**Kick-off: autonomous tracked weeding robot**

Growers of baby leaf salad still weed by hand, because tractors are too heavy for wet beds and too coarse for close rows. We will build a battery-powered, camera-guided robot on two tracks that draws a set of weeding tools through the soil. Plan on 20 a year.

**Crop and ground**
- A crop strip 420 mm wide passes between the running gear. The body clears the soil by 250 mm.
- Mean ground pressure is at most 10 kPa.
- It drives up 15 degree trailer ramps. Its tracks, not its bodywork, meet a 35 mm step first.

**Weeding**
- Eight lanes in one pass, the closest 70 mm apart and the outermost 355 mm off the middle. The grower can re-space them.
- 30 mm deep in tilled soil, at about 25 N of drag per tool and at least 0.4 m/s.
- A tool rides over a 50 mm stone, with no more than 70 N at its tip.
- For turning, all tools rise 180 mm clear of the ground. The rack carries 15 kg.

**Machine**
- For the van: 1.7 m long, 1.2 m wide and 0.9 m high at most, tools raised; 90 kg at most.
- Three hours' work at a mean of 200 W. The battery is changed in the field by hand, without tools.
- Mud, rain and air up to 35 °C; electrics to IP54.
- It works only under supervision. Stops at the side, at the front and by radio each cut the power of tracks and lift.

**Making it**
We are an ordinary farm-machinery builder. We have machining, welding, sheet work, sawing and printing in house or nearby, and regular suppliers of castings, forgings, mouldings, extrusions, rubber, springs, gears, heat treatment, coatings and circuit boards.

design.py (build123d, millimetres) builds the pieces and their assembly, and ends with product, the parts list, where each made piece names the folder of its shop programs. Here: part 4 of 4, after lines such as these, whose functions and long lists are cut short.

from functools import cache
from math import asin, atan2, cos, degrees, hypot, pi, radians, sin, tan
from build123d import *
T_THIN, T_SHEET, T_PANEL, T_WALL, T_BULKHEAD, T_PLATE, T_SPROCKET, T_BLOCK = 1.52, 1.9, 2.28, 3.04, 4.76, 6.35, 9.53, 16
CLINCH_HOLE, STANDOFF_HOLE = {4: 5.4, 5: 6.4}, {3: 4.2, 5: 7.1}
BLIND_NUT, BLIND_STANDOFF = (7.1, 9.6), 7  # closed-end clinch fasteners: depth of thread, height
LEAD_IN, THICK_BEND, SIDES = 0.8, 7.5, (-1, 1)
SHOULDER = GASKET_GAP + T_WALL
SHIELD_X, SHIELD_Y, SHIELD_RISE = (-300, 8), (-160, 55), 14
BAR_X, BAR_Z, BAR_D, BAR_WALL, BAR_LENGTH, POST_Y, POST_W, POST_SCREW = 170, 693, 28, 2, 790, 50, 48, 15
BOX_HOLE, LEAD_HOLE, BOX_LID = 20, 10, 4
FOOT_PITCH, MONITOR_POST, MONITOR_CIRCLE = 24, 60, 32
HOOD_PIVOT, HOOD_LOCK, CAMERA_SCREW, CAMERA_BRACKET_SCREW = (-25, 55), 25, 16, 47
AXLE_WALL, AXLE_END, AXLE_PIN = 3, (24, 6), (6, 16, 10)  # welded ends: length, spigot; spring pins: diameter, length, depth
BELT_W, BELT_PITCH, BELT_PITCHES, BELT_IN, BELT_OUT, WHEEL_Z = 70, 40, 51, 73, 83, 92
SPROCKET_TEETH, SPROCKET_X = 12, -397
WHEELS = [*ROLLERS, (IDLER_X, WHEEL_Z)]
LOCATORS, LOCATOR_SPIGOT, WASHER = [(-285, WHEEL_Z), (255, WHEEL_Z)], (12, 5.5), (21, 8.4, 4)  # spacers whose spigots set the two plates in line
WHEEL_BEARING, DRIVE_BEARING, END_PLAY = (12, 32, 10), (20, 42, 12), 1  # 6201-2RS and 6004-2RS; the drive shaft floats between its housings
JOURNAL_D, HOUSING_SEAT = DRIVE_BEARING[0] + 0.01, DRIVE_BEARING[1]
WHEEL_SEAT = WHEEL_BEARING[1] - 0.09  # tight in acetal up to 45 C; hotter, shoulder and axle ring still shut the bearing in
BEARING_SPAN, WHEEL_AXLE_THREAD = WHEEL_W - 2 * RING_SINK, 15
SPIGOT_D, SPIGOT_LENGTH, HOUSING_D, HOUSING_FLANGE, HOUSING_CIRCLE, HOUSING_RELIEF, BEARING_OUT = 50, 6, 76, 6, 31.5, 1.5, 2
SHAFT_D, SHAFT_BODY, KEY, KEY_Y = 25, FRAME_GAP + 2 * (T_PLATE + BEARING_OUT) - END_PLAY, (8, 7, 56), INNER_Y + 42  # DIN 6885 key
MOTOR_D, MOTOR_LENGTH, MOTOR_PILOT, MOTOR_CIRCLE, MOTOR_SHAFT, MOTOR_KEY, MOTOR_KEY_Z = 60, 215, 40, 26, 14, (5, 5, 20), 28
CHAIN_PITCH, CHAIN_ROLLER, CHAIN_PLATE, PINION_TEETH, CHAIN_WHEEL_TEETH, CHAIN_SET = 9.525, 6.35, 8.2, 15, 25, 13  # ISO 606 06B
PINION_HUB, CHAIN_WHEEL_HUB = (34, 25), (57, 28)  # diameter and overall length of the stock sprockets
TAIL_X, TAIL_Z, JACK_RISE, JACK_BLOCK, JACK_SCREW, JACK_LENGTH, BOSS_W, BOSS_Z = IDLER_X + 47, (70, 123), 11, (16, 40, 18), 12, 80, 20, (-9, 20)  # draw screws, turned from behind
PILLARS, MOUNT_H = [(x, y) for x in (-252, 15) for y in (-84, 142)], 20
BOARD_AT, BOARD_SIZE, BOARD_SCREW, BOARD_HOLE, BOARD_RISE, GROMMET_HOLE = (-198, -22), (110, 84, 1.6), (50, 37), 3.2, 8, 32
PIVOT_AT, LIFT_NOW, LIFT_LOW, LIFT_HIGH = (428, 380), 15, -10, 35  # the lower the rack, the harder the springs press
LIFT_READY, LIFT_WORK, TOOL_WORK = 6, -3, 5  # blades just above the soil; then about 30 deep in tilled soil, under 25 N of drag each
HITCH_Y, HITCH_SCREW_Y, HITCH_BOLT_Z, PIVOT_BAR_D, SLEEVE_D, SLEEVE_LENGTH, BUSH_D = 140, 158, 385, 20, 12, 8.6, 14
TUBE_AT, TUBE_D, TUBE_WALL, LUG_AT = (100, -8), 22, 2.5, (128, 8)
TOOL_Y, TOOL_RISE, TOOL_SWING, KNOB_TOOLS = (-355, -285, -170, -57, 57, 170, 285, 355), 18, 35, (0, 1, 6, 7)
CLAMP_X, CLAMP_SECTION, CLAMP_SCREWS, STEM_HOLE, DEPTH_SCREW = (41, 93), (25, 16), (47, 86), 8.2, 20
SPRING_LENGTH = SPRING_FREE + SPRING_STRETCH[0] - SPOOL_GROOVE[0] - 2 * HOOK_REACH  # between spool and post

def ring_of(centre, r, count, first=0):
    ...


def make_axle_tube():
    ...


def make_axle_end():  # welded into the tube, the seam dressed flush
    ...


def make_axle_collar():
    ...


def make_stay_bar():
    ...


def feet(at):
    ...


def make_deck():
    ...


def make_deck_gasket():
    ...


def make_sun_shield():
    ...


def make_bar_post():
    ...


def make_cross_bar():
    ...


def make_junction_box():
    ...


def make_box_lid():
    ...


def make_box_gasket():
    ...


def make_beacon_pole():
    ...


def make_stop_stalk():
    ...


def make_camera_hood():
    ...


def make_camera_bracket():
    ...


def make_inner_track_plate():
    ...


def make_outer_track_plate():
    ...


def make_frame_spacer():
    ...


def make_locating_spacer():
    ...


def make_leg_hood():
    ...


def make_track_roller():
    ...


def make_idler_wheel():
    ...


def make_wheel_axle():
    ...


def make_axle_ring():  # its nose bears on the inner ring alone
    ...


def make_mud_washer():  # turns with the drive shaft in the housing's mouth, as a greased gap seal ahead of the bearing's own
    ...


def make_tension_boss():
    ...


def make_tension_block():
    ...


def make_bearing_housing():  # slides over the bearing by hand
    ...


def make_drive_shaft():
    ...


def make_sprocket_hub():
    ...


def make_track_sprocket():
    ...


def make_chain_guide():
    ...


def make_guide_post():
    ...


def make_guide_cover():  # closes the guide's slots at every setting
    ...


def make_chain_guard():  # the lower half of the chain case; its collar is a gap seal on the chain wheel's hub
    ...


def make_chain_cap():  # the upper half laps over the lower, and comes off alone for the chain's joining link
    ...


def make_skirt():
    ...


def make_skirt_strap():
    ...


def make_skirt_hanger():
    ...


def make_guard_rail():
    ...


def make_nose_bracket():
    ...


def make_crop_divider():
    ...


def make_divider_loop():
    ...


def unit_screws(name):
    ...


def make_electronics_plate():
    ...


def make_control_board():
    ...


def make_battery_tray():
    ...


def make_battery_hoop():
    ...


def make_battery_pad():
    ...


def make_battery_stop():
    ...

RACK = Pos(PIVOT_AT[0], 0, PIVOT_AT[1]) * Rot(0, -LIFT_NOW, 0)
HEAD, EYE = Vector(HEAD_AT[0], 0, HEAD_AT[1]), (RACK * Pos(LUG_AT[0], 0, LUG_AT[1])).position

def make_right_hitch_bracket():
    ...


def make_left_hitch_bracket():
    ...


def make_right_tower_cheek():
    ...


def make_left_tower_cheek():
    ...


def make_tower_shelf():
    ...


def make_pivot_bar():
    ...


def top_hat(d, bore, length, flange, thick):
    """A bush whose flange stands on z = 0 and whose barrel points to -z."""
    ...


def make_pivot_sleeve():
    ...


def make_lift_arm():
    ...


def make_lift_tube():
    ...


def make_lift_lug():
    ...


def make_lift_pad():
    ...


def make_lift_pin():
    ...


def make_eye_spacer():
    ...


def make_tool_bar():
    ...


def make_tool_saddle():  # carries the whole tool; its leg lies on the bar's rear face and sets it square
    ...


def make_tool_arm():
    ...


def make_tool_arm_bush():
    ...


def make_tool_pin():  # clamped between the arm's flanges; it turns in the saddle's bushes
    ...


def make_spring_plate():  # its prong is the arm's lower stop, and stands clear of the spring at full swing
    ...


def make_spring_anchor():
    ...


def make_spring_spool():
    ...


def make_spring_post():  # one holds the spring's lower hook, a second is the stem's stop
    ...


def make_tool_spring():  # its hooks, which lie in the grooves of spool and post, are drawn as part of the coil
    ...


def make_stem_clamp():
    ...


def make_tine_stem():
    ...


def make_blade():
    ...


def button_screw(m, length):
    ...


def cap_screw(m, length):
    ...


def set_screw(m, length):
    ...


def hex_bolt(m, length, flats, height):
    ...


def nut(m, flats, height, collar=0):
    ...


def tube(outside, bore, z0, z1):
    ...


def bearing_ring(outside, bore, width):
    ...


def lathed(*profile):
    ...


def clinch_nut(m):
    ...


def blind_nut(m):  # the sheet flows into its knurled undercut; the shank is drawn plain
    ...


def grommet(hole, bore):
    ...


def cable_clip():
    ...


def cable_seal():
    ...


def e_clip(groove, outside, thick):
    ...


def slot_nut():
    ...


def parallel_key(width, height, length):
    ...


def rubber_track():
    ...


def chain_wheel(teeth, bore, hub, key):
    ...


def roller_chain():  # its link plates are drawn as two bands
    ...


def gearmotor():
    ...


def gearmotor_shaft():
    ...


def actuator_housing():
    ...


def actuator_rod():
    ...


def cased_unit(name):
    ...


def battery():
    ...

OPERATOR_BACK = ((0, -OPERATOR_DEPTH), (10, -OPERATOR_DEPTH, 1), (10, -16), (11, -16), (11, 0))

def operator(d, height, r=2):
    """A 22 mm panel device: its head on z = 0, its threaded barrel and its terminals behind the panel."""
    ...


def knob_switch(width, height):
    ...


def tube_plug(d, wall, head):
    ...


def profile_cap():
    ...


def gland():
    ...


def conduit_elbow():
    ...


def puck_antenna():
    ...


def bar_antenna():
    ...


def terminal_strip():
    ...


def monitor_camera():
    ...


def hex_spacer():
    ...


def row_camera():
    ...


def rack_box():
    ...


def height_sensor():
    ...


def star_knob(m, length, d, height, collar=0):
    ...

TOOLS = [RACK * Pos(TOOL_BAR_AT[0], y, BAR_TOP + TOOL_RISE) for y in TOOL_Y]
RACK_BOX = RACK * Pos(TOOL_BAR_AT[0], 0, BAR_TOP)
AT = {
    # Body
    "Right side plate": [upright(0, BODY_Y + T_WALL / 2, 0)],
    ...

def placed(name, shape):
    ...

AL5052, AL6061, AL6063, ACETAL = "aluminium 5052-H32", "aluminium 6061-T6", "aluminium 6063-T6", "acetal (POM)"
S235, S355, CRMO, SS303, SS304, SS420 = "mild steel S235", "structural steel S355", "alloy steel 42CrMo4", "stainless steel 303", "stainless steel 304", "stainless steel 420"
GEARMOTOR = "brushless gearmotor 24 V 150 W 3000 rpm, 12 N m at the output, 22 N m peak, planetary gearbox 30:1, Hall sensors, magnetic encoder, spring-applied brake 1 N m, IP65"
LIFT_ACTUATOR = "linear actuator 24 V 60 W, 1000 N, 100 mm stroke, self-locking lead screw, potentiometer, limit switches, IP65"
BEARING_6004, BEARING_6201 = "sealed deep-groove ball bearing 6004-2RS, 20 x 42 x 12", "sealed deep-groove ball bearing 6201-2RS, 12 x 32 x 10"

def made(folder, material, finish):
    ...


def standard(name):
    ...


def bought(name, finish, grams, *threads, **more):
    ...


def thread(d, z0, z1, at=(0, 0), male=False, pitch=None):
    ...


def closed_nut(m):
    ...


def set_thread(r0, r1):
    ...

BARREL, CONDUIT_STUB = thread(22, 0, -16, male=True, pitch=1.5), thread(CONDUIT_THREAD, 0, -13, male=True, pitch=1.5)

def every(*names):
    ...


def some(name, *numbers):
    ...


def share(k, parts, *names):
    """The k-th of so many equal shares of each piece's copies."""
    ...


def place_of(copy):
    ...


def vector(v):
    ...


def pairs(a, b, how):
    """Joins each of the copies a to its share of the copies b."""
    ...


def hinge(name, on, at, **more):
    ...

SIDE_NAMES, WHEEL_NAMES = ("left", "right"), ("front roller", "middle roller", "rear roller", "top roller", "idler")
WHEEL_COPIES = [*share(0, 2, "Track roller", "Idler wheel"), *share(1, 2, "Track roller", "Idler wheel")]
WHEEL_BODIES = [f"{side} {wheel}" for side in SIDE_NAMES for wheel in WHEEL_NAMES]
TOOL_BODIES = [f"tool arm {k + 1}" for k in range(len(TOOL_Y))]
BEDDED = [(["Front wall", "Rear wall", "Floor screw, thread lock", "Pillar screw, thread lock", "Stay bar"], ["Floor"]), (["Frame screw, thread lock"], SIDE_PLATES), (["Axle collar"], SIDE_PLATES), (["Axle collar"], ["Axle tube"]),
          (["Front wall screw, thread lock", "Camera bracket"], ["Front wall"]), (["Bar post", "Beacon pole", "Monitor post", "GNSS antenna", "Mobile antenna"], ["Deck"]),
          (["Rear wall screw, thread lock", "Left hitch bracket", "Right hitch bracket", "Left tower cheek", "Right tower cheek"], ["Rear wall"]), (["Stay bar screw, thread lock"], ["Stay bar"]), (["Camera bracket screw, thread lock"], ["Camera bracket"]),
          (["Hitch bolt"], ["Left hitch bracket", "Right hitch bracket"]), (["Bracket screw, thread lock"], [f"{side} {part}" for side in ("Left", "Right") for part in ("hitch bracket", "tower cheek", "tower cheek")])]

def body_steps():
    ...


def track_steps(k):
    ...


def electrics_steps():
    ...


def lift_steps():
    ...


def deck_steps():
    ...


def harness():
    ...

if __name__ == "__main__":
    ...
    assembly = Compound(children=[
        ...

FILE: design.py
        *placed("Latch clinch nut", blind_nut(4)),  # Latch clinch nut
        *placed("Emergency stop button", lathed(*OPERATOR_BACK, (15, 0), (15, 6), (11, 6), (11, 16), (20, 16), (20, 27, 6), (0, 29))),  # Emergency stop button
        *placed("Mode selector", knob_switch(24, 24)),  # Mode selector
        *placed("Reset button", operator(32, 11)),  # Reset button
        *placed("Isolator switch", knob_switch(36, 46)),  # Isolator switch
        *placed("Charge socket", operator(32, 14, 3)),  # Charge socket
        *placed("Pilot lamp", operator(25, 7, 3)),  # Pilot lamp
        *placed("Brake release switch", knob_switch(24, 24)),  # Brake release switch
        *placed("Panel nut", nut(22, 27, 5)),  # Panel nut
        *placed("Cable gland", gland()),  # Cable gland
        *placed("Gland nut", nut(16, 20, 3)),  # Gland nut
        *placed("Conduit elbow", conduit_elbow()),  # Conduit elbow
        *placed("Conduit fitting", lathed((10, -13), (12.5, -13), (12.5, 0), (20, 0), (20, 8), (17, 8), (17, 36, 2), (10, 36))),  # Conduit fitting
        *placed("Conduit nut", nut(25, 32, 6)),  # Conduit nut
        *placed("Axle tube", make_axle_tube()),  # Axle tube
        *placed("Axle end", make_axle_end()),  # Axle end
        *placed("Axle pin", tube(AXLE_PIN[0], 3.6, 0, AXLE_PIN[1])),  # Axle pin
        *placed("Cable seal", cable_seal()),  # Cable seal
        *placed("Axle collar", make_axle_collar()),  # Axle collar
        *placed("Collar screw, thread lock", cap_screw(6, 16)),  # Collar screw, thread lock
        *placed("Collar set screw, thread lock", set_screw(6, 10)),  # Collar set screw, thread lock
        *placed("Stay bar", make_stay_bar()),  # Stay bar
        *placed("Stay bar screw, thread lock", button_screw(6, 30)),  # Stay bar screw, thread lock
        *placed("Inner track plate", make_inner_track_plate()),  # Inner track plate
        *placed("Outer track plate", make_outer_track_plate()),  # Outer track plate
        *placed("Axle tube screw, thread lock", button_screw(6, 20)),  # Axle tube screw, thread lock
        *placed("Stay end screw, thread lock", button_screw(8, 20)),  # Stay end screw, thread lock
        *placed("Frame spacer", make_frame_spacer()),  # Frame spacer
        *placed("Spacer screw, thread lock", button_screw(8, 20)),  # Spacer screw, thread lock
        *placed("Locating spacer", make_locating_spacer()),  # Locating spacer
        *placed("Locating washer", tube(*WASHER[:2], 0, WASHER[2])),  # Locating washer
        *placed("Locating screw, thread lock", button_screw(8, 20)),  # Locating screw, thread lock
        *placed("Pillar screw, thread lock", button_screw(8, 16)),  # Pillar screw, thread lock
        *placed("Leg hood", make_leg_hood()),  # Leg hood
        *placed("Gearmotor", gearmotor()),  # Gearmotor
        *placed("Gearmotor shaft", gearmotor_shaft()),  # Gearmotor shaft
        *placed("Gearmotor screw, thread lock", button_screw(5, 16)),  # Gearmotor screw, thread lock
        *placed("Pinion key", parallel_key(*MOTOR_KEY)),  # Pinion key
        *placed("Chain pinion", chain_wheel(PINION_TEETH, MOTOR_SHAFT, PINION_HUB, MOTOR_KEY)),  # Chain pinion
        *placed("Pinion set screw, thread lock", set_screw(5, 6)),  # Pinion set screw, thread lock

        *placed("Chain wheel", chain_wheel(CHAIN_WHEEL_TEETH, SHAFT_D, CHAIN_WHEEL_HUB, KEY)),  # Chain wheel
        *placed("Chain wheel set screw, thread lock", set_screw(5, 6)),  # Chain wheel set screw, thread lock
        *placed("Roller chain", roller_chain()),  # Roller chain
        *placed("Chain guide", make_chain_guide()),  # Chain guide
        *placed("Chain guard", make_chain_guard()),  # Chain guard
        *placed("Chain cap", make_chain_cap()),  # Chain cap
        *placed("Guide post", make_guide_post()),  # Guide post
        *placed("Guide cover", make_guide_cover()),  # Guide cover
        *placed("Guide screw, nylon patch", button_screw(6, 16)),  # Guide screw, nylon patch
        *placed("Guard screw, thread lock", button_screw(4, 8)),  # Guard screw, thread lock
        *placed("Drive shaft", make_drive_shaft()),  # Drive shaft
        *placed("Shaft key", parallel_key(*KEY)),  # Shaft key
        *placed("Sprocket hub", make_sprocket_hub()),  # Sprocket hub
        *placed("Hub set screw, thread lock", set_screw(6, 8)),  # Hub set screw, thread lock
        *placed("Track sprocket", make_track_sprocket()),  # Track sprocket
        *placed("Sprocket screw, thread lock", button_screw(6, 20)),  # Sprocket screw, thread lock
        *placed("Bearing housing", make_bearing_housing()),  # Bearing housing
        *placed("Housing screw, thread lock", cap_screw(5, 12)),  # Housing screw, thread lock
        *placed("Drive bearing outer ring", bearing_ring(DRIVE_BEARING[1], 27.5, DRIVE_BEARING[2])),  # Drive bearing outer ring
        *placed("Drive bearing inner ring", bearing_ring(27, DRIVE_BEARING[0], DRIVE_BEARING[2])),  # Drive bearing inner ring
        *placed("Mud washer", make_mud_washer()),  # Mud washer
        *placed("Track roller", make_track_roller()),  # Track roller
        *placed("Idler wheel", make_idler_wheel()),  # Idler wheel
        *placed("Wheel bearing outer ring", bearing_ring(WHEEL_BEARING[1], 18.9, WHEEL_BEARING[2])),  # Wheel bearing outer ring
        *placed("Wheel bearing inner ring", bearing_ring(18.4, WHEEL_BEARING[0], WHEEL_BEARING[2])),  # Wheel bearing inner ring
        *placed("Wheel axle", make_wheel_axle()),  # Wheel axle
        *placed("Axle ring", make_axle_ring()),  # Axle ring
        *placed("Roller screw, thread lock", button_screw(6, 20)),  # Roller screw, thread lock
        *placed("Tension boss", make_tension_boss()),  # Tension boss
        *placed("Idler screw, nylon patch", button_screw(6, 35)),  # Idler screw, nylon patch
        *placed("Tension block", make_tension_block()),  # Tension block
        *placed("Tension block screw, thread lock", cap_screw(5, 25)),  # Tension block screw, thread lock
        *placed("Jack screw", hex_bolt(8, JACK_LENGTH, 13, 5.3)),  # Jack screw
        *placed("Jack lock nut", nut(8, 13, 4)),  # Jack lock nut
        *placed("Rubber track", rubber_track()),  # Rubber track
        *placed("Skirt hanger", make_skirt_hanger()),  # Skirt hanger
        *placed("Skirt", make_skirt()),  # Skirt
        *placed("Skirt strap", make_skirt_strap()),  # Skirt strap
        *placed("Skirt screw, thread lock", button_screw(5, 30)),  # Skirt screw, thread lock
        *placed("Guard rail", make_guard_rail()),  # Guard rail
        *placed("Rail set screw, thread lock", set_screw(5, 8)),  # Rail set screw, thread lock
        *placed("Nose bracket", make_nose_bracket()),  # Nose bracket
        *placed("Nose screw, thread lock", button_screw(5, 8)),  # Nose screw, thread lock
        *placed("Crop divider", make_crop_divider()),  # Crop divider
        *placed("Divider screw, thread lock", button_screw(5, 8)),  # Divider screw, thread lock
        *placed("Divider loop", make_divider_loop()),  # Divider loop
        *placed("Loop screw, thread lock", button_screw(5, 12)),  # Loop screw, thread lock
        *placed("Rubber mount", lathed((0, -15), (4, -15), (4, 0), (12.5, 0), (12.5, 2), (11, 10), (12.5, 18), (12.5, MOUNT_H), (4, MOUNT_H), (4, 11), (0, 11))),  # Rubber mount
        *placed("Mount screw, thread lock", button_screw(8, 10)),  # Mount screw, thread lock
        *placed("Electronics plate", make_electronics_plate()),  # Electronics plate
        *placed("Computer", cased_unit("Computer")),  # Computer
        *placed("Motor driver", cased_unit("Motor driver")),  # Motor driver
        *placed("Converter", cased_unit("Converter")),  # Converter
        *placed("Safety relay", cased_unit("Safety relay")),  # Safety relay
        *placed("Contactor", cased_unit("Contactor")),  # Contactor
        *placed("Fuse holder", cased_unit("Fuse holder")),  # Fuse holder
        *placed("Precharge resistor", cased_unit("Precharge resistor")),  # Precharge resistor
        *placed("Radio receiver", cased_unit("Radio receiver")),  # Radio receiver
        *placed("Unit screw, thread lock", button_screw(4, 10)),  # Unit screw, thread lock
        *placed("Board standoff", tube(STANDOFF_HOLE[3], 3, 0, BOARD_RISE)),  # Board standoff
        *placed("Control board", make_control_board()),  # Control board
        *placed("Board screw, nylon patch", button_screw(3, 6)),  # Board screw, nylon patch
        *placed("Grommet", lathed((13, -2), (16.4, -2), (17.2, 0), (16, 0), (16, T_WALL), (19, T_WALL), (19, T_WALL + 2), (13, T_WALL + 2))),  # Grommet
        *placed("Battery tray", make_battery_tray()),  # Battery tray
        *placed("Battery hoop", make_battery_hoop()),  # Battery hoop
        *placed("Battery pad", make_battery_pad()),  # Battery pad
        *placed("Hoop screw, thread lock", button_screw(6, 12)),  # Hoop screw, thread lock
        *placed("Battery", battery()),  # Battery
        *placed("Battery stop", make_battery_stop()),  # Battery stop
        *placed("Battery thumb screw", lathed((0, -8), (2.5, -8), (2.5, 0), (8, 0), (8, 4, 0.8), (0, 4))),  # Battery thumb screw
        *placed("Tray clinch nut", clinch_nut(5)),  # Tray clinch nut
        *placed("Deck", make_deck()),  # Deck
        *placed("Deck gasket", make_deck_gasket()),  # Deck gasket
        *placed("Shield standoff", lathed((0, 0), (STANDOFF_HOLE[5] / 2, 0), (STANDOFF_HOLE[5] / 2, SHIELD_RISE), (2.5, SHIELD_RISE), (2.5, SHIELD_RISE - BLIND_STANDOFF), (0, SHIELD_RISE - BLIND_STANDOFF))),  # Shield standoff
        *placed("Sun shield", make_sun_shield()),  # Sun shield
        *placed("Shield screw, thread lock", button_screw(5, 8)),  # Shield screw, thread lock
        *placed("Bar post", make_bar_post()),  # Bar post
        *placed("Post screw, thread lock", button_screw(6, 12)),  # Post screw, thread lock
        *placed("Post set screw, thread lock", set_screw(6, 10)),  # Post set screw, thread lock
        *placed("Cross bar", make_cross_bar()),  # Cross bar
        *placed("Bar plug", tube_plug(BAR_D, BAR_WALL, 12)),  # Bar plug
        *placed("Junction box", make_junction_box()),  # Junction box
        *placed("Box insert", tube(5, 4, -8, 0)),  # Box insert
        *placed("Box lid", make_box_lid()),  # Box lid
        *placed("Lid screw, nylon patch", button_screw(4, 10)),  # Lid screw, nylon patch
        *placed("Accessory socket", lathed((0, -16), (11, -16), (11, 0), (13, 0), (13, 12, 3), (0, 12))),  # Accessory socket
        *placed("Terminal strip", terminal_strip()),  # Terminal strip
        *placed("Pole grommet", grommet(LEAD_HOLE, 5)),  # Pole grommet
        *placed("Box grommet", grommet(BOX_HOLE, 15)),  # Box grommet
        *placed("Cable clip", cable_clip()),  # Cable clip
        *placed("Box gasket", make_box_gasket()),  # Box gasket
        *placed("GNSS antenna", puck_antenna()),  # GNSS antenna
        *placed("Mobile antenna", bar_antenna()),  # Mobile antenna
        *placed("Whip antenna", lathed((0, -8), (8, -8), (8, 0), (11, 0), (11, 10), (6, 16), (5, 92, 4), (0, 92))),  # Whip antenna
        *placed("Monitor post", hex_spacer()),  # Monitor post
        *placed("Monitor camera", monitor_camera()),  # Monitor camera
        *placed("Beacon pole", make_beacon_pole()),  # Beacon pole
        *placed("Beacon", lathed((0, -12), (8, -12), (8, 0), (12, 0), (12, 58, 6), (0, 58))),  # Beacon
        *placed("Deck fitting screw, thread lock", button_screw(4, 10)),  # Deck fitting screw, thread lock
        *placed("Stop stalk", make_stop_stalk()),  # Stop stalk
        *placed("Stalk screw, thread lock", button_screw(5, 12)),  # Stalk screw, thread lock
        *placed("Stalk clinch nut", blind_nut(5)),  # Stalk clinch nut
        *placed("Camera bracket", make_camera_bracket()),  # Camera bracket
        *placed("Camera bracket screw, thread lock", button_screw(6, 12)),  # Camera bracket screw, thread lock
        *placed("Camera hood", make_camera_hood()),  # Camera hood
        *placed("Hood insert", tube(6, 5, -8, 0)),  # Hood insert
        *placed("Hood screw, nylon patch", button_screw(5, 10)),  # Hood screw, nylon patch
        *placed("Row camera", row_camera()),  # Row camera
        *placed("Camera screw, thread lock", button_screw(4, 10)),  # Camera screw, thread lock
        *placed("Left hitch bracket", make_left_hitch_bracket()),  # Left hitch bracket
        *placed("Right hitch bracket", make_right_hitch_bracket()),  # Right hitch bracket
        *placed("Left tower cheek", make_left_tower_cheek()),  # Left tower cheek
        *placed("Right tower cheek", make_right_tower_cheek()),  # Right tower cheek
        *placed("Bracket screw, thread lock", button_screw(6, 16)),  # Bracket screw, thread lock
        *placed("Hitch bolt", button_screw(6, 16)),  # Hitch bolt
        *placed("Hitch nut", nut(6, 10, 5.2, 1.8)),  # Hitch nut
        *placed("Tower shelf", make_tower_shelf()),  # Tower shelf
        *placed("Shelf screw, thread lock", button_screw(5, 8)),  # Shelf screw, thread lock
        *placed("Shelf clinch nut", clinch_nut(5)),  # Shelf clinch nut
        *placed("Pivot bar", make_pivot_bar()),  # Pivot bar
        *placed("Pivot sleeve", make_pivot_sleeve()),  # Pivot sleeve
        *placed("Pivot screw, thread lock", button_screw(8, 30)),  # Pivot screw, thread lock
        *placed("Pivot bush", top_hat(BUSH_D, SLEEVE_D, 6, 20, 1)),  # Pivot bush
        *placed("Lift arm", make_lift_arm()),  # Lift arm
        *placed("Lift tube", make_lift_tube()),  # Lift tube
        *placed("Lift tube plug", tube_plug(TUBE_D, TUBE_WALL, 3)),  # Lift tube plug
        *placed("Lift lug", make_lift_lug()),  # Lift lug
        *placed("Lift pad", make_lift_pad()),  # Lift pad
        *placed("Pad screw, thread lock", cap_screw(6, 12)),  # Pad screw, thread lock
        *placed("Lift actuator", actuator_housing()),  # Lift actuator
        *placed("Rod wiper", lathed((15.5, -18), (19, -18), (19, 6, 3), (10.05, 6), (10.05, 0), (15.5, 0))),  # Rod wiper
        *placed("Actuator rod", actuator_rod()),  # Actuator rod
        *placed("Lift pin", make_lift_pin()),  # Lift pin
        *placed("Lift pin clip", e_clip(8, 16, 1)),  # Lift pin clip
        *placed("Eye spacer", make_eye_spacer()),  # Eye spacer
        *placed("Tool bar", make_tool_bar()),  # Tool bar
        *placed("Tool bar cap", profile_cap()),  # Tool bar cap
        *placed("Rack slot nut", slot_nut()),  # Rack slot nut
        *placed("Height sensor", height_sensor()),  # Height sensor
        *placed("Rack terminal box", rack_box()),  # Rack terminal box
        *placed("Sensor screw, thread lock", button_screw(6, 10)),  # Sensor screw, thread lock
        *placed("Tool saddle", make_tool_saddle()),  # Tool saddle
        *placed("Spring plate", make_spring_plate()),  # Spring plate
        *placed("Tool arm", make_tool_arm()),  # Tool arm
        *placed("Tine stem", make_tine_stem()),  # Tine stem
        *placed("Saddle screw, thread lock", button_screw(6, 35)),  # Saddle screw, thread lock
        *placed("Saddle knob", star_knob(6, 35, 20, 10, 8)),  # Saddle knob
        *placed("Spring plate screw, thread lock", button_screw(6, 16)),  # Spring plate screw, thread lock
        *placed("Spring anchor", make_spring_anchor()),  # Spring anchor
        *placed("Anchor screw, thread lock", button_screw(5, 16)),  # Anchor screw, thread lock
        *placed("Anchor nut", nut(5, 8, 4.7)),  # Anchor nut
        *placed("Spring post", make_spring_post()),  # Spring post
        *placed("Spring post screw, nylon patch", button_screw(5, 12)),  # Spring post screw, nylon patch
        *placed("Tool pin", make_tool_pin()),  # Tool pin
        *placed("Tool pin screw, thread lock", button_screw(6, 8)),  # Tool pin screw, thread lock
        *placed("Tool arm bush", make_tool_arm_bush()),  # Tool arm bush
        *placed("Tool spring", make_tool_spring()),  # Tool spring
        *placed("Stem clamp", make_stem_clamp()),  # Stem clamp
        *placed("Clamp screw, thread lock", button_screw(5, 10)),  # Clamp screw, thread lock
        *placed("Depth screw, nylon patch", hex_bolt(6, DEPTH_SCREW, 10, 4)),  # Depth screw, nylon patch
        *placed("Spring spool", make_spring_spool()),  # Spring spool
        *placed("Spring knob", star_knob(5, 35, 20, 12)),  # Spring knob
        *placed("Arm clinch nut", clinch_nut(5)),  # Arm clinch nut
        *placed("Blade", make_blade()),  # Blade
        *placed("Blade screw", button_screw(4, 12)),  # Blade screw
        *placed("Blade nut", nut(4, 7, 3.2, 1.8)),  # Blade nut
    ])

    product = {
        "name": "Autonomous tracked weeding robot",
        "yearly": 20,
        "pieces": {
            "Right side plate": made("right_side_plate", AL5052, "white powder paint"),
            "Left side plate": made("left_side_plate", AL5052, "white powder paint"),
            "Cross member": made("cross_member", AL6063, "aluminium"),
            "Frame screw, thread lock": standard("ISO7380 M8x20"),
            "Frame slot nut": bought("T-slot nut M6 for 8 mm slot", "zinc steel", 8, thread(6, -0.5, -6.5), material="steel"),
            "Floor": made("floor", AL5052, "white powder paint"),
            "Floor screw, thread lock": standard("ISO7380 M6x10"),
            "Front wall": made("front_wall", AL5052, "white powder paint"),
            "Front wall screw, thread lock": standard("ISO7380 M6x10"),
            "Rear wall": made("rear_wall", AL5052, "white powder paint"),
            "Rear wall screw, thread lock": standard("ISO7380 M6x12"),
            "Hatch gasket": made("hatch_gasket", "foam", "black foam"),
            "Hatch": made("hatch", AL5052, "#17100f paint"),
            "Hatch thumb screw": bought("knurled shoulder thumb screw M5x8, shoulder 8", "stainless steel", 10, thread(5, -SHOULDER, -SHOULDER - 8, male=True), material="stainless steel"),
            "Hatch clinch nut": closed_nut(5),
            "Vent gasket": made("vent_gasket", "foam", "black foam"),
            "Vent": made("vent", "PA12", "black plastic"),
            "Vent filter": bought("water-repellent filter pad, 23 x 4", "black foam", 0.2, material="foam"),
            "Vent screw, nylon patch": standard("ISO7380 M5x16"),
            "Vent clinch nut": closed_nut(5),
            "Filter fan": bought("snap-in filter fan with thermostat, 92 x 92 cut-out, 24 V 3 W, 20 m3/h, IP54", "light grey plastic", 230, material="ASA"),
            "Outlet filter": bought("snap-in outlet filter vent, 92 x 92 cut-out, IP54", "light grey plastic", 70, material="ASA"),
            "Deck latch": bought("stainless toggle draw latch clip with safety catch, 40 mm", "stainless steel", 18, material="stainless steel"),
            "Latch screw, thread lock": standard("ISO7380 M4x8"),
            "Latch clinch nut": closed_nut(4),
            "Emergency stop button": bought("emergency stop button 22 mm, 40 mm mushroom head, twist release, two break contacts, sealed back with M12 plug, IP67", "#c0141e plastic", 55, BARREL),
            "Mode selector": bought("selector switch 22 mm, remote / autonomous, IP65", "black plastic", 20, BARREL),
            "Reset button": bought("push button 22 mm, IP65", "black plastic", 20, BARREL),
            "Isolator switch": bought("battery isolator switch 22 mm, 48 V 50 A, IP65", "black plastic", 70, BARREL),
            "Charge socket": bought("charge socket with cap, 2 poles, 30 V 15 A, IP67", "black plastic", 30, BARREL),
            "Pilot lamp": bought("LED pilot lamp 22 mm, 24 V 0.4 W", "#5a2028 plastic", 15, BARREL),
            "Brake release switch": bought("spring-return selector switch 22 mm, two make contacts, IP65", "black plastic", 20, BARREL),
            "Panel nut": bought("lock nut M22x1.5", "black plastic", 3, thread(22, 0, 5, pitch=1.5), material="PA6"),
            "Cable gland": bought("GLAND M16", "black plastic", 8),
            "Gland nut": bought("gland lock nut M16x1.5", "brass", 3, thread(16, 0, 3, pitch=1.5), material="brass"),
            "Conduit elbow": bought("conduit elbow gland M25, 90 degrees, IP66", "black plastic", 55, CONDUIT_STUB, material="PA6"),
            "Conduit fitting": bought("straight conduit gland M25, IP66", "black plastic", 25, CONDUIT_STUB, material="PA6"),
            "Conduit nut": bought("lock nut M25x1.5", "black plastic", 4, thread(25, 0, 6, pitch=1.5), material="PA6"),
            "Axle tube": made("axle_tube", AL6061, "#9aa0a6 paint"),
            "Axle end": made("axle_end", AL6061, "#9aa0a6 paint"),
            "Axle pin": bought("spring pin ISO 8752 6x16", "stainless steel", 2, material="stainless steel"),
            "Cable seal": bought("slit sealing insert, 25 mm, for two 7 mm cables", "black rubber", 4, material="rubber EPDM"),
            "Axle collar": made("axle_collar", AL6061, "black anodised aluminium"),
            "Collar screw, thread lock": standard("ISO4762 M6x16"),
            "Collar set screw, thread lock": standard("ISO4026 M6x10"),
            "Stay bar": made("stay_bar", AL6061, "aluminium"),
            "Stay bar screw, thread lock": standard("ISO7380 M6x30"),
            "Inner track plate": made("inner_track_plate", AL6061, "black anodised aluminium"),
            "Outer track plate": made("outer_track_plate", AL6061, "#4b4946 paint"),
            "Axle tube screw, thread lock": standard("ISO7380 M6x20"),
            "Stay end screw, thread lock": standard("ISO7380 M8x20"),
            "Frame spacer": made("frame_spacer", AL6061, "aluminium"),
            "Spacer screw, thread lock": standard("ISO7380 M8x20"),
            "Locating spacer": made("locating_spacer", AL6061, "aluminium"),
            "Locating washer": bought("heavy washer DIN 7349 for M8, 8.4 x 21 x 4", "stainless steel", 9, material="stainless steel"),
            "Locating screw, thread lock": standard("ISO7380 M8x20"),
            "Pillar screw, thread lock": standard("ISO7380 M8x16"),
            "Leg hood": made("leg_hood", "PA12", "#262626 plastic"),
            "Gearmotor": bought(GEARMOTOR, "dark grey paint", 2300, *[thread(5, 0, -12, p) for p in ring_of((0, 0), MOTOR_CIRCLE, 4, 45)]),
            "Gearmotor shaft": bought(GEARMOTOR, "steel", 78, material="steel"),
            "Gearmotor screw, thread lock": standard("ISO7380 M5x16"),
            "Pinion key": bought("parallel key DIN 6885 A 5x5x20", "steel", 4, material="steel"),
            "Chain pinion": bought("chain sprocket 06B, 15 teeth, bore 14 with keyway", "blackened steel", 170, set_thread(9.3, PINION_HUB[0] / 2), material="steel"),
            "Pinion set screw, thread lock": standard("ISO4026 M5x6"),
            "Chain wheel": bought("chain sprocket 06B, 25 teeth, bore 25 with keyway", "blackened steel", 500, set_thread(15.8, CHAIN_WHEEL_HUB[0] / 2), material="steel"),
            "Chain wheel set screw, thread lock": standard("ISO4026 M5x6"),
            "Roller chain": bought("roller chain ISO 606 06B-1, 104 links, with a spring-clip joining link", "blackened steel", 400, material="steel"),
            "Chain guide": made("chain_guide", ACETAL, "black plastic"),
            "Chain guard": made("chain_guard", "PA12", "#262626 plastic"),
            "Chain cap": made("chain_cap", "PA12", "#262626 plastic"),
            "Guide post": made("guide_post", SS303, "stainless steel"),
            "Guide cover": made("guide_cover", AL5052, "black anodised aluminium"),
            "Guide screw, nylon patch": standard("ISO7380 M6x16"),
            "Guard screw, thread lock": standard("ISO7380 M4x8"),
            "Drive shaft": made("drive_shaft", SS303, "stainless steel"),
            "Shaft key": bought("parallel key DIN 6885 A 8x7x56", "steel", 24, material="steel"),
            "Sprocket hub": made("sprocket_hub", AL6061, "black anodised aluminium"),
            "Hub set screw, thread lock": standard("ISO4026 M6x8"),
            "Track sprocket": made("track_sprocket", S355, "black paint"),
            "Sprocket screw, thread lock": standard("ISO7380 M6x20"),
            "Bearing housing": made("bearing_housing", AL6061, "aluminium"),
            "Housing screw, thread lock": standard("ISO4762 M5x12"),
            "Drive bearing outer ring": bought(BEARING_6004, "steel", 46, material="steel"),
            "Drive bearing inner ring": bought(BEARING_6004, "steel", 23, material="steel"),
            "Mud washer": made("mud_washer", AL6061, "black anodised aluminium"),
            "Track roller": made("track_roller", ACETAL, "black plastic"),
            "Idler wheel": made("idler_wheel", ACETAL, "black plastic"),
            "Wheel bearing outer ring": bought(BEARING_6201, "steel", 26, material="steel"),
            "Wheel bearing inner ring": bought(BEARING_6201, "steel", 11, material="steel"),
            "Wheel axle": made("wheel_axle", SS303, "stainless steel"),
            "Axle ring": made("axle_ring", ACETAL, "black plastic"),
            "Roller screw, thread lock": standard("ISO7380 M6x20"),
            "Tension boss": made("tension_boss", AL6061, "black anodised aluminium"),
            "Idler screw, nylon patch": standard("ISO7380 M6x35"),
            "Tension block": made("tension_block", AL6061, "black anodised aluminium"),
            "Tension block screw, thread lock": standard("ISO4762 M5x25"),
            "Jack screw": standard("ISO4017 M8x80"),
            "Jack lock nut": standard("ISO4035 M8"),
            "Rubber track": bought("corded rubber track belt 70 x 40 mm pitch x 51", "#2b2a28 rubber", 2300, material="rubber NR"),
            "Skirt hanger": made("skirt_hanger", AL6061, "aluminium"),
            "Skirt": made("skirt", AL5052, "white powder paint"),
            "Skirt strap": made("skirt_strap", AL5052, "aluminium"),
            "Skirt screw, thread lock": standard("ISO7380 M5x30"),
            "Guard rail": made("guard_rail", AL6061, "aluminium"),
            "Rail set screw, thread lock": standard("ISO4026 M5x8"),
            "Nose bracket": made("nose_bracket", AL5052, "aluminium"),
            "Nose screw, thread lock": standard("ISO7380 M5x8"),
            "Crop divider": made("crop_divider", SS304, "#6e6c70 paint"),
            "Divider screw, thread lock": standard("ISO7380 M5x8"),
            "Divider loop": made("divider_loop", SS304, "stainless steel"),
            "Loop screw, thread lock": standard("ISO7380 M5x12"),
            "Rubber mount": bought("vibration mount 25 x 20, M8 male-female", "black rubber", 32, thread(8, 0, -15, male=True), thread(8, 20, 11)),
            "Mount screw, thread lock": standard("ISO7380 M8x10"),
            "Electronics plate": made("electronics_plate", AL5052, "aluminium"),
            "Computer": bought("fanless GPU computer with CAN, GNSS receiver, IMU and mobile modem, 12 V 25 W", "black paint", 900, *[thread(4, 0, 10, p) for p in unit_screws("Computer")]),
            "Motor driver": bought("two-channel brushless motor driver with CAN, encoder and brake outputs, safe torque off and separate logic supply, 24 V 2 x 20 A", "black paint", 600, *[thread(4, 0, 10, p) for p in unit_screws("Motor driver")]),
            "Converter": bought("DC-DC converter 24 V to 12 V 5 A", "aluminium", 140, *[thread(4, 0, 10, p) for p in unit_screws("Converter")]),
            "Safety relay": bought("two-channel safety relay with three contacts, feedback loop and monitored reset, 24 V 2 W, for supplies of 18 to 32 V", "yellow plastic", 160, *[thread(4, 0, 10, p) for p in unit_screws("Safety relay")]),
            "Contactor": bought("DC contactor 50 A with mirror contact, coil 24 V 3 W", "black plastic", 200, *[thread(4, 0, 10, p) for p in unit_screws("Contactor")]),
            "Fuse holder": bought("fuse block with negative bus, fuses 40 A, 15 A, 10 A and 1 A", "black plastic", 100, *[thread(4, 0, 10, p) for p in unit_screws("Fuse holder")]),
            "Precharge resistor": bought("aluminium-housed precharge resistor 100 ohm 10 W", "aluminium", 15, *[thread(4, 0, 10, p) for p in unit_screws("Precharge resistor")]),
            "Radio receiver": bought("2.4 GHz remote-control receiver with two-channel stop contacts that open on loss of link, 24 V 1 W", "black plastic", 70, *[thread(4, 0, 10, p) for p in unit_screws("Radio receiver")]),
            "Unit screw, thread lock": standard("ISO7380 M4x10"),
            "Board standoff": standard("STANDOFF M3x8"),
            "Control board": made("control_board", "FR4", "green plastic"),
            "Board screw, nylon patch": standard("ISO7380 M3x6"),
            "Grommet": bought("grommet for a 32 mm hole", "black rubber", 5, material="rubber EPDM"),
            "Battery tray": made("battery_tray", AL5052, "aluminium"),
            "Battery hoop": made("battery_hoop", AL5052, "aluminium"),
            "Battery pad": made("battery_pad", "foam", "black foam"),
            "Hoop screw, thread lock": standard("ISO7380 M6x12"),
            "Battery": bought("LiFePO4 battery 25.6 V 30 Ah with BMS protection, thermistor, carrying handle and keyed power plug", "dark blue plastic", 7500),
            "Battery stop": made("battery_stop", AL5052, "aluminium"),
            "Battery thumb screw": bought("knurled thumb screw M5x8, head 16", "stainless steel", 7, thread(5, 0, -8, male=True), material="stainless steel"),
            "Tray clinch nut": standard("CLINCH M5"),
            "Deck": made("deck", AL5052, "black powder paint"),
            "Deck gasket": made("deck_gasket", "foam", "black foam"),
            "Shield standoff": bought("closed-end self-clinching stand-off M5x14", "stainless steel", 3, thread(5, SHIELD_RISE, SHIELD_RISE - BLIND_STANDOFF), material="stainless steel"),
            "Sun shield": made("sun_shield", AL5052, "#d6d5dc paint"),
            "Shield screw, thread lock": standard("ISO7380 M5x8"),
            "Bar post": made("bar_post", AL6061, "white powder paint"),
            "Post screw, thread lock": standard("ISO7380 M6x12"),
            "Post set screw, thread lock": standard("ISO4026 M6x10"),
            "Cross bar": made("cross_bar", AL6063, "#d5e2e8 paint"),
            "Bar plug": bought("ribbed tube plug for 28 x 2 tube", "black plastic", 9, material="TPE"),
            "Junction box": made("junction_box", "PA12", "white plastic"),
            "Box insert": standard("INSERT M4x8"),
            "Box lid": made("box_lid", "PA12", "white plastic"),
            "Lid screw, nylon patch": standard("ISO7380 M4x10"),
            "Accessory socket": bought("circular panel socket with cap, 4 poles, 24 V 5 A, IP67", "black plastic", 22, BARREL),
            "Terminal strip": bought("terminal strip, 12 poles, 10 A", "grey plastic", 24, *[thread(4, 0, 10, p) for p in feet((0, 0))]),
            "Pole grommet": bought("grommet for a 10 mm hole", "black rubber", 0.5, material="rubber EPDM"),
            "Box grommet": bought("grommet for a 20 mm hole", "black rubber", 2, material="rubber EPDM"),
            "Cable clip": bought("self-adhesive cable clip for 7 mm, UV-stable", "black plastic", 1, material="PA6"),
            "Box gasket": made("box_gasket", "foam", "black foam"),
            "GNSS antenna": bought("multi-band GNSS antenna, 5 V 0.2 W", "#33373c plastic", 280, *[thread(4, 0, 10, p) for p in feet((0, 0))]),
            "Mobile antenna": bought("LTE antenna, low profile", "white plastic", 90, *[thread(4, 0, 10, p) for p in feet((0, 0))]),
            "Whip antenna": bought("2.4 GHz whip antenna, M16 panel mount", "white plastic", 30, thread(16, 0, -8, male=True, pitch=1.5)),
            "Monitor post": bought("hexagon spacer M4x60, male-female", "aluminium", 14, thread(4, 0, 10), thread(4, 68, 60, male=True), material="aluminium"),
            "Monitor camera": bought("outdoor monitoring camera, 12 V 3 W, IP66", "#1c1e24 plastic", 320, *[thread(4, 0, 10, p) for p in ring_of((0, 0), MONITOR_CIRCLE, 3)]),
            "Beacon pole": made("beacon_pole", AL6061, "white powder paint"),
            "Beacon": bought("amber LED beacon, 24 V 2 W, M16 stem", "#f5b312 plastic", 35, thread(16, 0, -12, male=True)),
            "Deck fitting screw, thread lock": standard("ISO7380 M4x10"),
            "Stop stalk": made("stop_stalk", AL5052, "aluminium"),
            "Stalk screw, thread lock": standard("ISO7380 M5x12"),
            "Stalk clinch nut": closed_nut(5),
            "Camera bracket": made("camera_bracket", AL5052, "black powder paint"),
            "Camera bracket screw, thread lock": standard("ISO7380 M6x12"),
            "Camera hood": made("camera_hood", "PA12", "#23262b plastic"),
            "Hood insert": standard("INSERT M5x8"),
            "Hood screw, nylon patch": standard("ISO7380 M5x10"),
            "Row camera": bought("row camera with lens, 5 V 2 W, IP67", "black paint", 210, *[thread(4, 0, 9, (0, s * CAMERA_SCREW)) for s in SIDES]),
            "Camera screw, thread lock": standard("ISO7380 M4x10"),
            "Left hitch bracket": made("left_hitch_bracket", S235, "white powder paint"),
            "Right hitch bracket": made("right_hitch_bracket", S235, "white powder paint"),
            "Left tower cheek": made("left_tower_cheek", AL5052, "white powder paint"),
            "Right tower cheek": made("right_tower_cheek", AL5052, "white powder paint"),
            "Bracket screw, thread lock": standard("ISO7380 M6x16"),
            "Hitch bolt": standard("ISO7380 M6x16"),
            "Hitch nut": standard("ISO7040 M6"),
            "Tower shelf": made("tower_shelf", AL5052, "white powder paint"),
            "Shelf screw, thread lock": standard("ISO7380 M5x8"),
            "Shelf clinch nut": standard("CLINCH M5"),
            "Pivot bar": made("pivot_bar", AL6061, "aluminium"),
            "Pivot sleeve": made("pivot_sleeve", SS303, "stainless steel"),
            "Pivot screw, thread lock": standard("ISO7380 M8x30"),
            "Pivot bush": bought("flanged polymer plain bush 12x14x7", "dark grey plastic", 1, material="PA6"),
            "Lift arm": made("lift_arm", S235, "zinc steel"),
            "Lift tube": made("lift_tube", S235, "zinc steel"),
            "Lift tube plug": bought("ribbed tube plug for 22 x 2.5 tube", "black plastic", 4, material="TPE"),
            "Lift lug": made("lift_lug", S235, "zinc steel"),
            "Lift pad": made("lift_pad", S235, "zinc steel"),
            "Pad screw, thread lock": standard("ISO4762 M6x12"),
            "Lift actuator": bought(LIFT_ACTUATOR, "#55595e paint", 900),
            "Rod wiper": bought("rod wiper cap 20 x 32", "#18a7b5 plastic", 12, material="TPU"),
            "Actuator rod": bought(LIFT_ACTUATOR, "stainless steel", 200, material="stainless steel"),
            "Lift pin": made("lift_pin", SS303, "stainless steel"),
            "Lift pin clip": standard("DIN6799 8"),
            "Eye spacer": made("eye_spacer", ACETAL, "black plastic"),
            "Tool bar": made("tool_bar", AL6063, "aluminium"),
            "Tool bar cap": bought("ribbed end cap for 30 x 60 slotted extrusion, UV-stable", "light grey plastic", 7, material="TPE"),
            "Rack slot nut": bought("T-slot nut M6 for 8 mm slot", "zinc steel", 8, thread(6, -0.5, -6.5), material="steel"),
            "Height sensor": bought("laser distance sensor, class 1, 100 to 800 mm, 0 to 10 V, 24 V 1 W, IP67", "black plastic", 60),
            "Rack terminal box": bought("terminal box with conduit gland and sensor socket, IP67", "light grey plastic", 90),
            "Sensor screw, thread lock": standard("ISO7380 M6x10"),
            "Tool saddle": made("tool_saddle", AL6061, "aluminium"),
            "Spring plate": made("spring_plate", AL5052, "aluminium"),
            "Tool arm": made("tool_arm", SS304, "stainless steel"),
            "Tine stem": made("tine_stem", CRMO, "#4a4640 paint"),
            "Saddle screw, thread lock": standard("ISO7380 M6x35"),
            "Saddle knob": bought("star knob with collar and M6x35 stainless steel stud", "#ff5a1e plastic", 14, thread(6, 0, -35, male=True)),
            "Spring plate screw, thread lock": standard("ISO7380 M6x16"),
            "Spring anchor": made("spring_anchor", AL5052, "black anodised aluminium"),
            "Anchor screw, thread lock": standard("ISO7380 M5x16"),
            "Anchor nut": standard("ISO4032 M5"),
            "Spring post": made("spring_post", SS303, "stainless steel"),
            "Spring post screw, nylon patch": standard("ISO7380 M5x12"),
            "Tool pin": made("tool_pin", SS303, "stainless steel"),
            "Tool pin screw, thread lock": standard("ISO7380 M6x8"),
            "Tool arm bush": made("tool_arm_bush", ACETAL, "black plastic"),
            "Tool spring": made("tool_spring", "spring steel", "black paint"),
            "Stem clamp": made("stem_clamp", AL6061, "aluminium"),
            "Clamp screw, thread lock": standard("ISO7380 M5x10"),
            "Depth screw, nylon patch": standard("ISO4017 M6x20"),
            "Spring spool": made("spring_spool", SS303, "stainless steel"),
            "Spring knob": bought("star knob with M5x35 stainless steel stud", "#ff5a1e plastic", 10, thread(5, 0, -35, male=True)),
            "Arm clinch nut": standard("CLINCH M5"),  # the hardened type, for stainless sheet
            "Blade": made("blade", SS420, "stainless steel"),
            "Blade screw": standard("ISO7380 M4x12"),
            "Blade nut": standard("ISO10511 M4"),
        },
        "bodies": {
            "frame": ["Floor-1"],
            **{f"{side} motor": share(k, 2, "Gearmotor shaft", "Pinion key", "Chain pinion", "Pinion set screw, thread lock") for k, side in enumerate(SIDE_NAMES)},
            **{f"{side} sprocket": share(k, 2, "Drive shaft", "Shaft key", "Chain wheel", "Chain wheel set screw, thread lock", "Sprocket hub", "Hub set screw, thread lock", "Track sprocket", "Sprocket screw, thread lock", "Mud washer", "Drive bearing inner ring") for k, side in enumerate(SIDE_NAMES)},
            **{name: [WHEEL_COPIES[k], *share(k, len(WHEEL_BODIES), "Wheel bearing outer ring")] for k, name in enumerate(WHEEL_BODIES)},
            "lift": every("Pivot bush", "Lift arm", "Lift tube", "Lift tube plug", "Lift lug", "Lift pad", "Pad screw, thread lock", "Tool bar", "Tool bar cap", "Rack slot nut", "Height sensor", "Rack terminal box", "Sensor screw, thread lock", "Tool saddle", "Saddle screw, thread lock", "Saddle knob",
                          "Tool arm bush", "Spring plate", "Spring plate screw, thread lock", "Spring anchor", "Anchor screw, thread lock", "Anchor nut", "Spring post", "Spring post screw, nylon patch", "Tool spring")
            + ["Lift pin-2", "Lift pin clip-2", *some("Eye spacer", 3, 4)],
            "actuator": every("Lift actuator", "Rod wiper"),
            "actuator rod": every("Actuator rod"),
            **{name: share(k, len(TOOL_Y), "Tool arm", "Tool pin", "Tool pin screw, thread lock", "Stem clamp", "Clamp screw, thread lock", "Depth screw, nylon patch", "Spring spool", "Spring knob", "Arm clinch nut", "Tine stem", "Blade", "Blade screw", "Blade nut") for k, name in enumerate(TOOL_BODIES)},
        },
        "joins": [
            # Clinch fasteners, heat-set inserts, pivot bushes and spring pins grip by their own knurl or oversize; they are drawn at the size of their holes
            *pairs(every("Hatch clinch nut"), ["Left side plate-1"], "press"), *pairs(every("Latch clinch nut"), ["Left side plate-1", "Right side plate-1"], "press"), *pairs(every("Vent clinch nut"), ["Left side plate-1", "Rear wall-1"], "press"),
            *pairs(every("Tray clinch nut"), ["Battery tray-1"], "press"), *pairs(every("Stalk clinch nut", "Shield standoff"), ["Deck-1"], "press"), *pairs(every("Shelf clinch nut"), ["Left tower cheek-1", "Right tower cheek-1"], "press"),
            *pairs(every("Board standoff"), ["Electronics plate-1"], "press"), *pairs(every("Box insert"), ["Junction box-1"], "press"), *pairs(every("Hood insert"), ["Camera hood-1"], "press"),
            *pairs(every("Bar plug"), ["Cross bar-1"], "press"), *pairs(every("Lift tube plug"), ["Lift tube-1"], "press"), *pairs(every("Tool bar cap"), ["Tool bar-1"], "press"), *pairs(every("Vent filter"), every("Vent"), "press"), ["Hatch gasket-1", "Left side plate-1", "glue"], ["Deck gasket-1", "Deck-1", "glue"],
            *pairs(every("Vent gasket"), ["Left side plate-1", "Rear wall-1"], "glue"), *pairs(every("Box gasket"), ["Deck-1", "Box lid-1"], "glue"), *pairs(every("Cable clip"), ["Deck-1"], "glue"), ["Battery pad-1", "Battery tray-1", "glue"], ["Cable seal-1", "Axle tube-1", "press"], *pairs(every("Guide post"), every("Chain guide"), "press"),
            *pairs(every("Mud washer"), every("Drive shaft"), "press"), *pairs(every("Drive bearing inner ring"), every("Drive shaft"), "press"), *pairs(every("Axle pin"), every("Axle end"), "press"), *pairs(every("Tool arm bush"), every("Tool saddle"), "press"),
            ["Filter fan-1", "Right side plate-1", "snap"], ["Outlet filter-1", "Front wall-1", "snap"], *pairs(every("Axle end"), ["Axle tube-1"], "weld"),  # TIG
            *pairs(every("Wheel bearing outer ring"), WHEEL_COPIES, "press"), *pairs(every("Pivot bush"), every("Lift arm"), "press"), ["Rod wiper-1", "Lift actuator-1", "press"], *pairs(every("Arm clinch nut"), every("Tool arm"), "press"),
            *pairs(every("Lift arm", "Lift lug"), ["Lift tube-1"], "weld"), *pairs(every("Lift arm"), ["Lift pad-1"], "weld"),  # MIG fillets
            # Switches and glands bring their own seals; hatch, vents, latches, stalk and shield screw into closed-end nuts.
            *[[f"{wall}-1", f"{other}-1", "glue"] for wall in ("Front wall", "Rear wall", "Floor") for other in ("Left side plate", "Right side plate")],
            *[join for copies, skins in BEDDED for join in pairs(every(*copies), every(*skins), "glue")],
        ],
        # Belt tension, chain guide, camera tilt, tool spacing, spring preload and stem depth are set in slots or rows of holes and clamped by screws; they are drawn as set, with no joint
        "joints": [
            *[hinge(f"{side} {part}", "frame", place_of(f"{piece}-{k + 1}").position) for k, side in enumerate(SIDE_NAMES) for part, piece in (("sprocket", "Track sprocket"), ("motor", "Chain pinion"))],
            *[hinge(name, "frame", place_of(copy).position) for name, copy in zip(WHEEL_BODIES, WHEEL_COPIES)],
            hinge("lift", "frame", RACK.position, range=[LIFT_LOW - LIFT_NOW, LIFT_HIGH - LIFT_NOW]),
            hinge("actuator", "frame", HEAD, range=[-6, 6]),
            {"name": "actuator rod", "type": "slide", "on": "actuator", "moves": "actuator rod", "at": vector(EYE), "axis": vector((EYE - HEAD).normalized()), "range": [-47, 53]},
            *[hinge(name, "lift", tool.position, range=[0, TOOL_SWING], holds_by="load") for name, tool in zip(TOOL_BODIES, TOOLS)],
        ],
        "loops": [{"between": ["actuator rod", "lift"], "at": vector(EYE), "axis": [0, 1, 0]}],
        "couples": [
            *[{"follows": f"{side} motor", "drive": f"{side} sprocket", "between": share(k, 2, "Chain pinion", "Chain wheel"), "belt": f"Roller chain-{k + 1}"} for k, side in enumerate(SIDE_NAMES)],
            *[{"follows": name, "drive": f"{SIDE_NAMES[k]} sprocket", "between": [copy, f"Track sprocket-{k + 1}"], "belt": f"Rubber track-{k + 1}"} for w, (name, copy) in enumerate(zip(WHEEL_BODIES, WHEEL_COPIES)) for k in [w // len(WHEELS)]],
        ],
        "stops": [{"joint": name, "at": at, "between": between} for k, name in enumerate(TOOL_BODIES)
                  for at, between in ((0, share(k, len(TOOL_Y), "Tool arm", "Spring plate")), (TOOL_SWING, [f"Tine stem-{k + 1}", f"Spring post-{2 * k + 1}"]))],
        "springs": [{"copy": f"Tool spring-{k + 1}", "from": ["lift", vector(p.position)], "to": [TOOL_BODIES[k], vector((p * Pos(0, 0, SPRING_LENGTH)).position)]} for k, p in enumerate(AT["Tool spring"])],
        "rolls": {"along": [-1, 0, 0], "wheels": []},
        "drives": [
            *[{"joint": f"{side} sprocket", "by": share(k, 2, "Gearmotor", "Gearmotor shaft"), "rated": 18, "peak": 35, "speed": 360, "brake": True} for k, side in enumerate(SIDE_NAMES)],
            {"joint": "lift", "by": every("Lift actuator", "Actuator rod"), "rated": 100, "peak": 104, "speed": 7, "brake": True},
        ],
        "tools": [{"on": "Tool bar-1", "at": vector(RACK_BOX.position), "payload_kg": 15}],
        "digs": every("Blade", "Blade screw", "Blade nut", "Tine stem"),
        # 25.6 V pack, 40 A fuse, isolator; the charge socket has a 15 A fuse. All returns meet on the fuse block's negative bus.
        # Drive rail 25.6 V 30 A: contactor, motor driver, one hybrid cable to each gearmotor (phases, Hall sensors, encoder, brake). A 100 ohm resistor across the contactor keeps the driver's capacitors charged.
        # Control rail 25.6 V, 10 A fuse: to the converter's input terminals, and from them to the control board and the safety relay, whose cables take it on to the radio receiver and the driver's logic.
        # The board feeds the beacon, pilot lamp and height sensor behind a 2 A fuse of their own, and reads the mode selector. The filter fan has a 1 A fuse.
        # Lift rail 25.6 V 2.5 A, 10 A at a start: a self-resetting 3 A fuse, a shunt, the safety relay's second contact and the board's reversing relays; one cable carries the actuator's motor and potentiometer.
        # The board stops the lift when it draws 3 A for 0.3 s, and lowers the blades into the soil only while the tracks roll, so that the tines trail and don't prop.
        # 12 V 5 A from the converter: computer, and from it the cameras, antennas and accessory sockets. CAN runs from the board through the computer to the motor driver.
        # Both stop buttons and the radio receiver's stop contacts lie in series on the safety relay. It drops the contactor and the lift rail, and by its third contact switches off the driver's torque and brake outputs.
        # The reset button picks it up again only if the contactor's mirror contact shows it open.
        # While held, the brake release switch feeds both brakes from the control rail at the driver's logic terminals, past the driver's own outputs, through a diode for each in the plug.
        # The pack's, isolator's, contactor's and driver's power leads are single cores; every other cable is drawn as one line with its return inside, and the ties inside the hull are left out
        # The last two are conduits; the white one is a spare way, left empty
        "cables": harness(),
        "order": [*body_steps(), *track_steps(0), *track_steps(1), *electrics_steps(), *lift_steps(), *deck_steps()],

        "show": [{"move": {"lift": LIFT_READY - LIFT_NOW}, "seconds": 0.6},
                 *[{"move": {"left sprocket": turn, "right sprocket": turn, "roll": SPROCKET_TEETH * BELT_PITCH * turn / 360, "lift": LIFT_WORK - LIFT_NOW,
                             **{name: TOOL_WORK + bump * (k % 3) for k, name in enumerate(TOOL_BODIES)}}, "seconds": 1, "steady": True} for turn, bump in ((120, 0), (240, 7), (360, 0))],
                 {"move": {"lift": LIFT_HIGH - LIFT_NOW, **{name: 0 for name in TOOL_BODIES}}, "seconds": 1.6}, {"move": {"lift": 0}, "seconds": 1}],
        "spec": {"grams": 70000, "volts": 25.6, "watts": 200, "run_hours": 3, "ip": 54, "use": "vehicle, outdoor",
                 "loads": [{"on": "Blade-4", "newtons": 70, "way": [1, 0, 0]}],  # a blade that a stone trips fully; in work each draws 25
                 "work": [{"drive": "actuator rod", "by": "motor", "out": "lift", "travel": LIFT_HIGH - LIFT_LOW, "newtons": 60000, "rated": 1000}]},
        # Bearing seats: the shaft's journals come out as k6; the housing's bore is H7, a sliding seat for the standing ring.
        "tolerances": {"Drive shaft": {"features": [{"at": [JOURNAL_D / 2, 0, z], "size": "js6", "ra": 0.8} for z in (-DRIVE_BEARING[2] / 2, SHAFT_BODY + DRIVE_BEARING[2] / 2)]},
                       "Bearing housing": {"features": [{"at": [HOUSING_SEAT / 2, 0, BEARING_OUT + DRIVE_BEARING[2] / 2], "size": "H7", "ra": 1.6}]},
                       **{name: {"features": [{"at": [WHEEL_SEAT / 2, 0, s * (BEARING_SPAN - WHEEL_BEARING[2]) / 2], "size": "JS8"} for s in SIDES]} for name in ("Track roller", "Idler wheel")}},
    }
